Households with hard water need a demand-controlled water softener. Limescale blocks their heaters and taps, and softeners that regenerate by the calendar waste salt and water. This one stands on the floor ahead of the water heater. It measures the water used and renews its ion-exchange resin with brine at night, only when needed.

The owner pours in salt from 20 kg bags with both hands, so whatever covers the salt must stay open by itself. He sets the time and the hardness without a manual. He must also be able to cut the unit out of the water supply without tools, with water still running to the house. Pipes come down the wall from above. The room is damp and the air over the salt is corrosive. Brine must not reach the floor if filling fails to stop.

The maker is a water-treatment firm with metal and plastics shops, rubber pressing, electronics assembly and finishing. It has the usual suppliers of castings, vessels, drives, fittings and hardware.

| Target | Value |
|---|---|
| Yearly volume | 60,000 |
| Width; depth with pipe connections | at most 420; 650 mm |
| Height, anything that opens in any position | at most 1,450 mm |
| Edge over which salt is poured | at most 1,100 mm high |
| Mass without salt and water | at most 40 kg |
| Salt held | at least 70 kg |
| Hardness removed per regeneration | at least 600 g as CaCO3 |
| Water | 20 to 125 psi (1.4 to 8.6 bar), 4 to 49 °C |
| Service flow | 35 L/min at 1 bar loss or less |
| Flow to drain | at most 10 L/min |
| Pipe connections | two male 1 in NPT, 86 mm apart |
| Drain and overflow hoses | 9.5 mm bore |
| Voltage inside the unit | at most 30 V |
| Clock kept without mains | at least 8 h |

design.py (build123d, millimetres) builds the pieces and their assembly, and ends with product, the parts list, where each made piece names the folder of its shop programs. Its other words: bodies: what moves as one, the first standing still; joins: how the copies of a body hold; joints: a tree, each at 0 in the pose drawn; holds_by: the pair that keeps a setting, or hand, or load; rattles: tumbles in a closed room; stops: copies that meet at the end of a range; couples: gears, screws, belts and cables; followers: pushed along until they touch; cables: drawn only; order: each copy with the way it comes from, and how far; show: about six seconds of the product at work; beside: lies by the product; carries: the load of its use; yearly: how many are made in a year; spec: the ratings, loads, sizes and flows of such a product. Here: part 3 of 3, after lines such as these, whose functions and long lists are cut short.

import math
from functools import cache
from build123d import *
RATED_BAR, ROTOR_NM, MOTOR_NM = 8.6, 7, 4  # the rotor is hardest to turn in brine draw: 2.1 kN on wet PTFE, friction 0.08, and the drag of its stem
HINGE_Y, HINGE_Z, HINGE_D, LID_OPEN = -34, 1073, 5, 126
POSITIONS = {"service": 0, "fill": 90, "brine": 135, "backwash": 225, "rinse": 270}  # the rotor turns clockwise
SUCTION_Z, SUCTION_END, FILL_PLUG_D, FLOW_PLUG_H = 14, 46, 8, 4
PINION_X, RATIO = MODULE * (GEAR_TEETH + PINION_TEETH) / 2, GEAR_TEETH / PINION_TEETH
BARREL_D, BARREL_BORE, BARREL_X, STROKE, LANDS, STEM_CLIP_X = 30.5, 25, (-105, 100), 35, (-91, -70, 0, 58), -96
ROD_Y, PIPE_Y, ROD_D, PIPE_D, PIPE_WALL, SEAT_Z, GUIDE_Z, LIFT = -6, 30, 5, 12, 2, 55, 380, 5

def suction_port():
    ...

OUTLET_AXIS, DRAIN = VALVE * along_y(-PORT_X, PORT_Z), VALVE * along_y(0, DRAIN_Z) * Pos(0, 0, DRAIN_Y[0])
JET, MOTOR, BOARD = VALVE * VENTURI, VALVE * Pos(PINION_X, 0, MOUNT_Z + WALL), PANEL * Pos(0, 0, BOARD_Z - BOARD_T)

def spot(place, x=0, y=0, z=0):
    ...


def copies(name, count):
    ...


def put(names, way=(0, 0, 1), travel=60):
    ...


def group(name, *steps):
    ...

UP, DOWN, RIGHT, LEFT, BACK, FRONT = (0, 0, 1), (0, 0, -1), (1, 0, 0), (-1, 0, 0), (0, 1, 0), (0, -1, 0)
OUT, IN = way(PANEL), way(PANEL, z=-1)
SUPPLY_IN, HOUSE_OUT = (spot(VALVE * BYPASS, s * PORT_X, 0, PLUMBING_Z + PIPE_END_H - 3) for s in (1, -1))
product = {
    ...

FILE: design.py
    "order": [  # the brine tube goes in after the valve, and the leads before the panel
        put("Cabinet"), put("Grommet", BACK), put("Overflow elbow", BACK),
        group("riser", put("Bottom distributor"), put("Distributor mesh-1", UP, 80), put("Distributor cap", DOWN), put("Riser")),
        group("top basket", put("Top distributor"), put("Distributor mesh-2", DOWN, 80)),
        group("tank", put("Resin tank"), put("@riser", UP, 1050), put("@top basket", UP, 120), put("Tank O-ring")),
        put("@tank", UP, 1000), put("Brine well", UP, 1000), put("Rim", UP, 120),
        group("float rod", put("Float rod"), put("Poppet", DOWN), put("Brine seat", UP, 450)),
        group("brine valve", put("Brine foot"), put("Brine valve"), put("Air check ball"), put("@float rod"), put("Brine pipe"), put("Float guide", UP, 650), put("Float", UP, 100), put("Brine union")),
        group("rotor", put("Rotor disc"), put("Rotor"), put("Upper stem O-ring")),
        group("valve cover", put("Valve cover"), put("Lower stem O-ring, Cover O-ring", DOWN)),
        group("drain", put("Drain adapter"), put("Drain O-ring", FRONT)),
        group("venturi cap", put("Venturi cap"), put("Cap O-ring", BACK)),
        group("venturi", put("Venturi housing"), put("Nozzle gasket", FRONT), put("Nozzle", FRONT), put("Nozzle strainer", FRONT), put("Fill flow plug", LEFT), put("Venturi union", LEFT),
              put("Venturi O-ring-1, Venturi O-ring-2", BACK)),
        group("meter", put("Magnet"), put("Turbine"), put("Turbine pin", FRONT), put("Turbine support", BACK)),
        group("valve", put("Valve body"), put("Rotor seal"), put("Wear strip"), put("@rotor"), put("Thrust washer", UP, 80), put("Wave spring", UP, 80),
              put("@valve cover", UP, 80), put(", ".join(copies("Cover washer", 5))), put(", ".join(copies("Cover screw", 5))),
              put("Position switch, Switch lever"), put("Switch screw-1, Switch screw-2"), put("Cam gear"), put("Pinion"), put("Motor mount"), put("Gear motor, Motor shaft"), put("Motor screw-1, Motor screw-2"), put("Drain flow plug", BACK), put("@drain", BACK), put("Drain clip"),
              put("@venturi", FRONT), put("Venturi screw-1, Venturi screw-2", FRONT), put("@venturi cap", FRONT), put("@meter", BACK, 80), put("Flow sensor"), put("Riser O-ring", DOWN)),
        put("@valve"), put("Clamp half-1", BACK, 130), put("Clamp half-2", FRONT, 130), put("Clamp keeper-1", RIGHT), put("Clamp keeper-2", LEFT),
        put("@brine valve", UP, 1000), put("Well cap"),
        group("board", put("Control board"), put("Display pad-1, Display pad-2", OUT), put("Display, Status lamp", OUT)),
        group("panel", put("Faceplate"), put("Decal", OUT), put("Keypad", IN), put("@board", IN), put(", ".join(copies("Board screw", 4)), IN), put("Electronics box", IN), put("Box screw-1, Box screw-2", IN)),
        group("stem", put("Bypass stem"), put(", ".join(copies("Bypass O-ring", len(LANDS))), RIGHT, 180)),
        group("bypass", put("Bypass body"), put("Pipe end-1, Pipe end-2"), put("@stem", LEFT, 190), put("Stem clip"), put("Port O-ring-1, Port O-ring-2", FRONT)),
        put("@bypass", BACK), put("Port clip-1, Port clip-2", UP, 110),
        put("Top cover", UP, 250), put("Strain relief", BACK), put("@panel", OUT), put("Salt lid"), put("Power supply"),
    ],
    "show": [
        {"move": {"lid": LID_OPEN}, "seconds": 1.5},
        {"light": True, "move": {"turbine": 720}, "seconds": 0.8},
        {"move": {"motor": 360 * RATIO, "float": LIFT}, "seconds": 2.5, "steady": True},
        {"move": {"lid": 0}, "seconds": 1.2},
    ],
    "beside": ["Power supply-1"],
    "carries": [{"on": ["Cabinet-1"], "newtons": 780}],  # 79 kg of salt
    "spec": {
        "size": [380, None, 1220], "volts": 24, "watts": 4, "mates": [[end, "NPT 1"] for end in copies("Pipe end", 2)],
        "work": [{"drive": "motor", "by": "motor", "out": "rotor", "newtons": 1000 * ROTOR_NM, "rated": 1000 * MOTOR_NM}],
        "loads": [{"in": name + "-1", "bar": RATED_BAR} for name in ("Valve body", "Valve cover", "Venturi housing", "Venturi cap", "Bypass body", "Brine valve")]
        + [{"joint": "rotor", "newton_metres": ROTOR_NM}],
        "flows": [
            {"of": "water", "bar": RATED_BAR, "in": SUPPLY_IN, "out": HOUSE_OUT, "open": {"motor": 0, "bypass": 0}, "bore": 15},
            {"of": "water", "bar": RATED_BAR, "in": SUPPLY_IN, "out": HOUSE_OUT, "open": {"bypass": STROKE}, "bore": 15},
            {"of": "water", "bar": RATED_BAR, "in": SUPPLY_IN, "out": spot(DRAIN, z=50), "open": {"motor": POSITIONS["backwash"] * RATIO}, "shut": {"motor": 0}, "bore": 2.5},
            {"of": "water", "bar": RATED_BAR, "in": SUPPLY_IN, "out": spot(DRAIN, z=50), "open": {"motor": POSITIONS["rinse"] * RATIO}, "shut": {"motor": POSITIONS["fill"] * RATIO}, "bore": 2.5},
            {"of": "water", "bar": RATED_BAR, "in": SUPPLY_IN, "out": spot(JET * suction_port(), z=SUCTION_END + 1), "open": {"motor": POSITIONS["fill"] * RATIO}, "shut": {"motor": 0}, "bore": 1.4},
        ],
    },
}
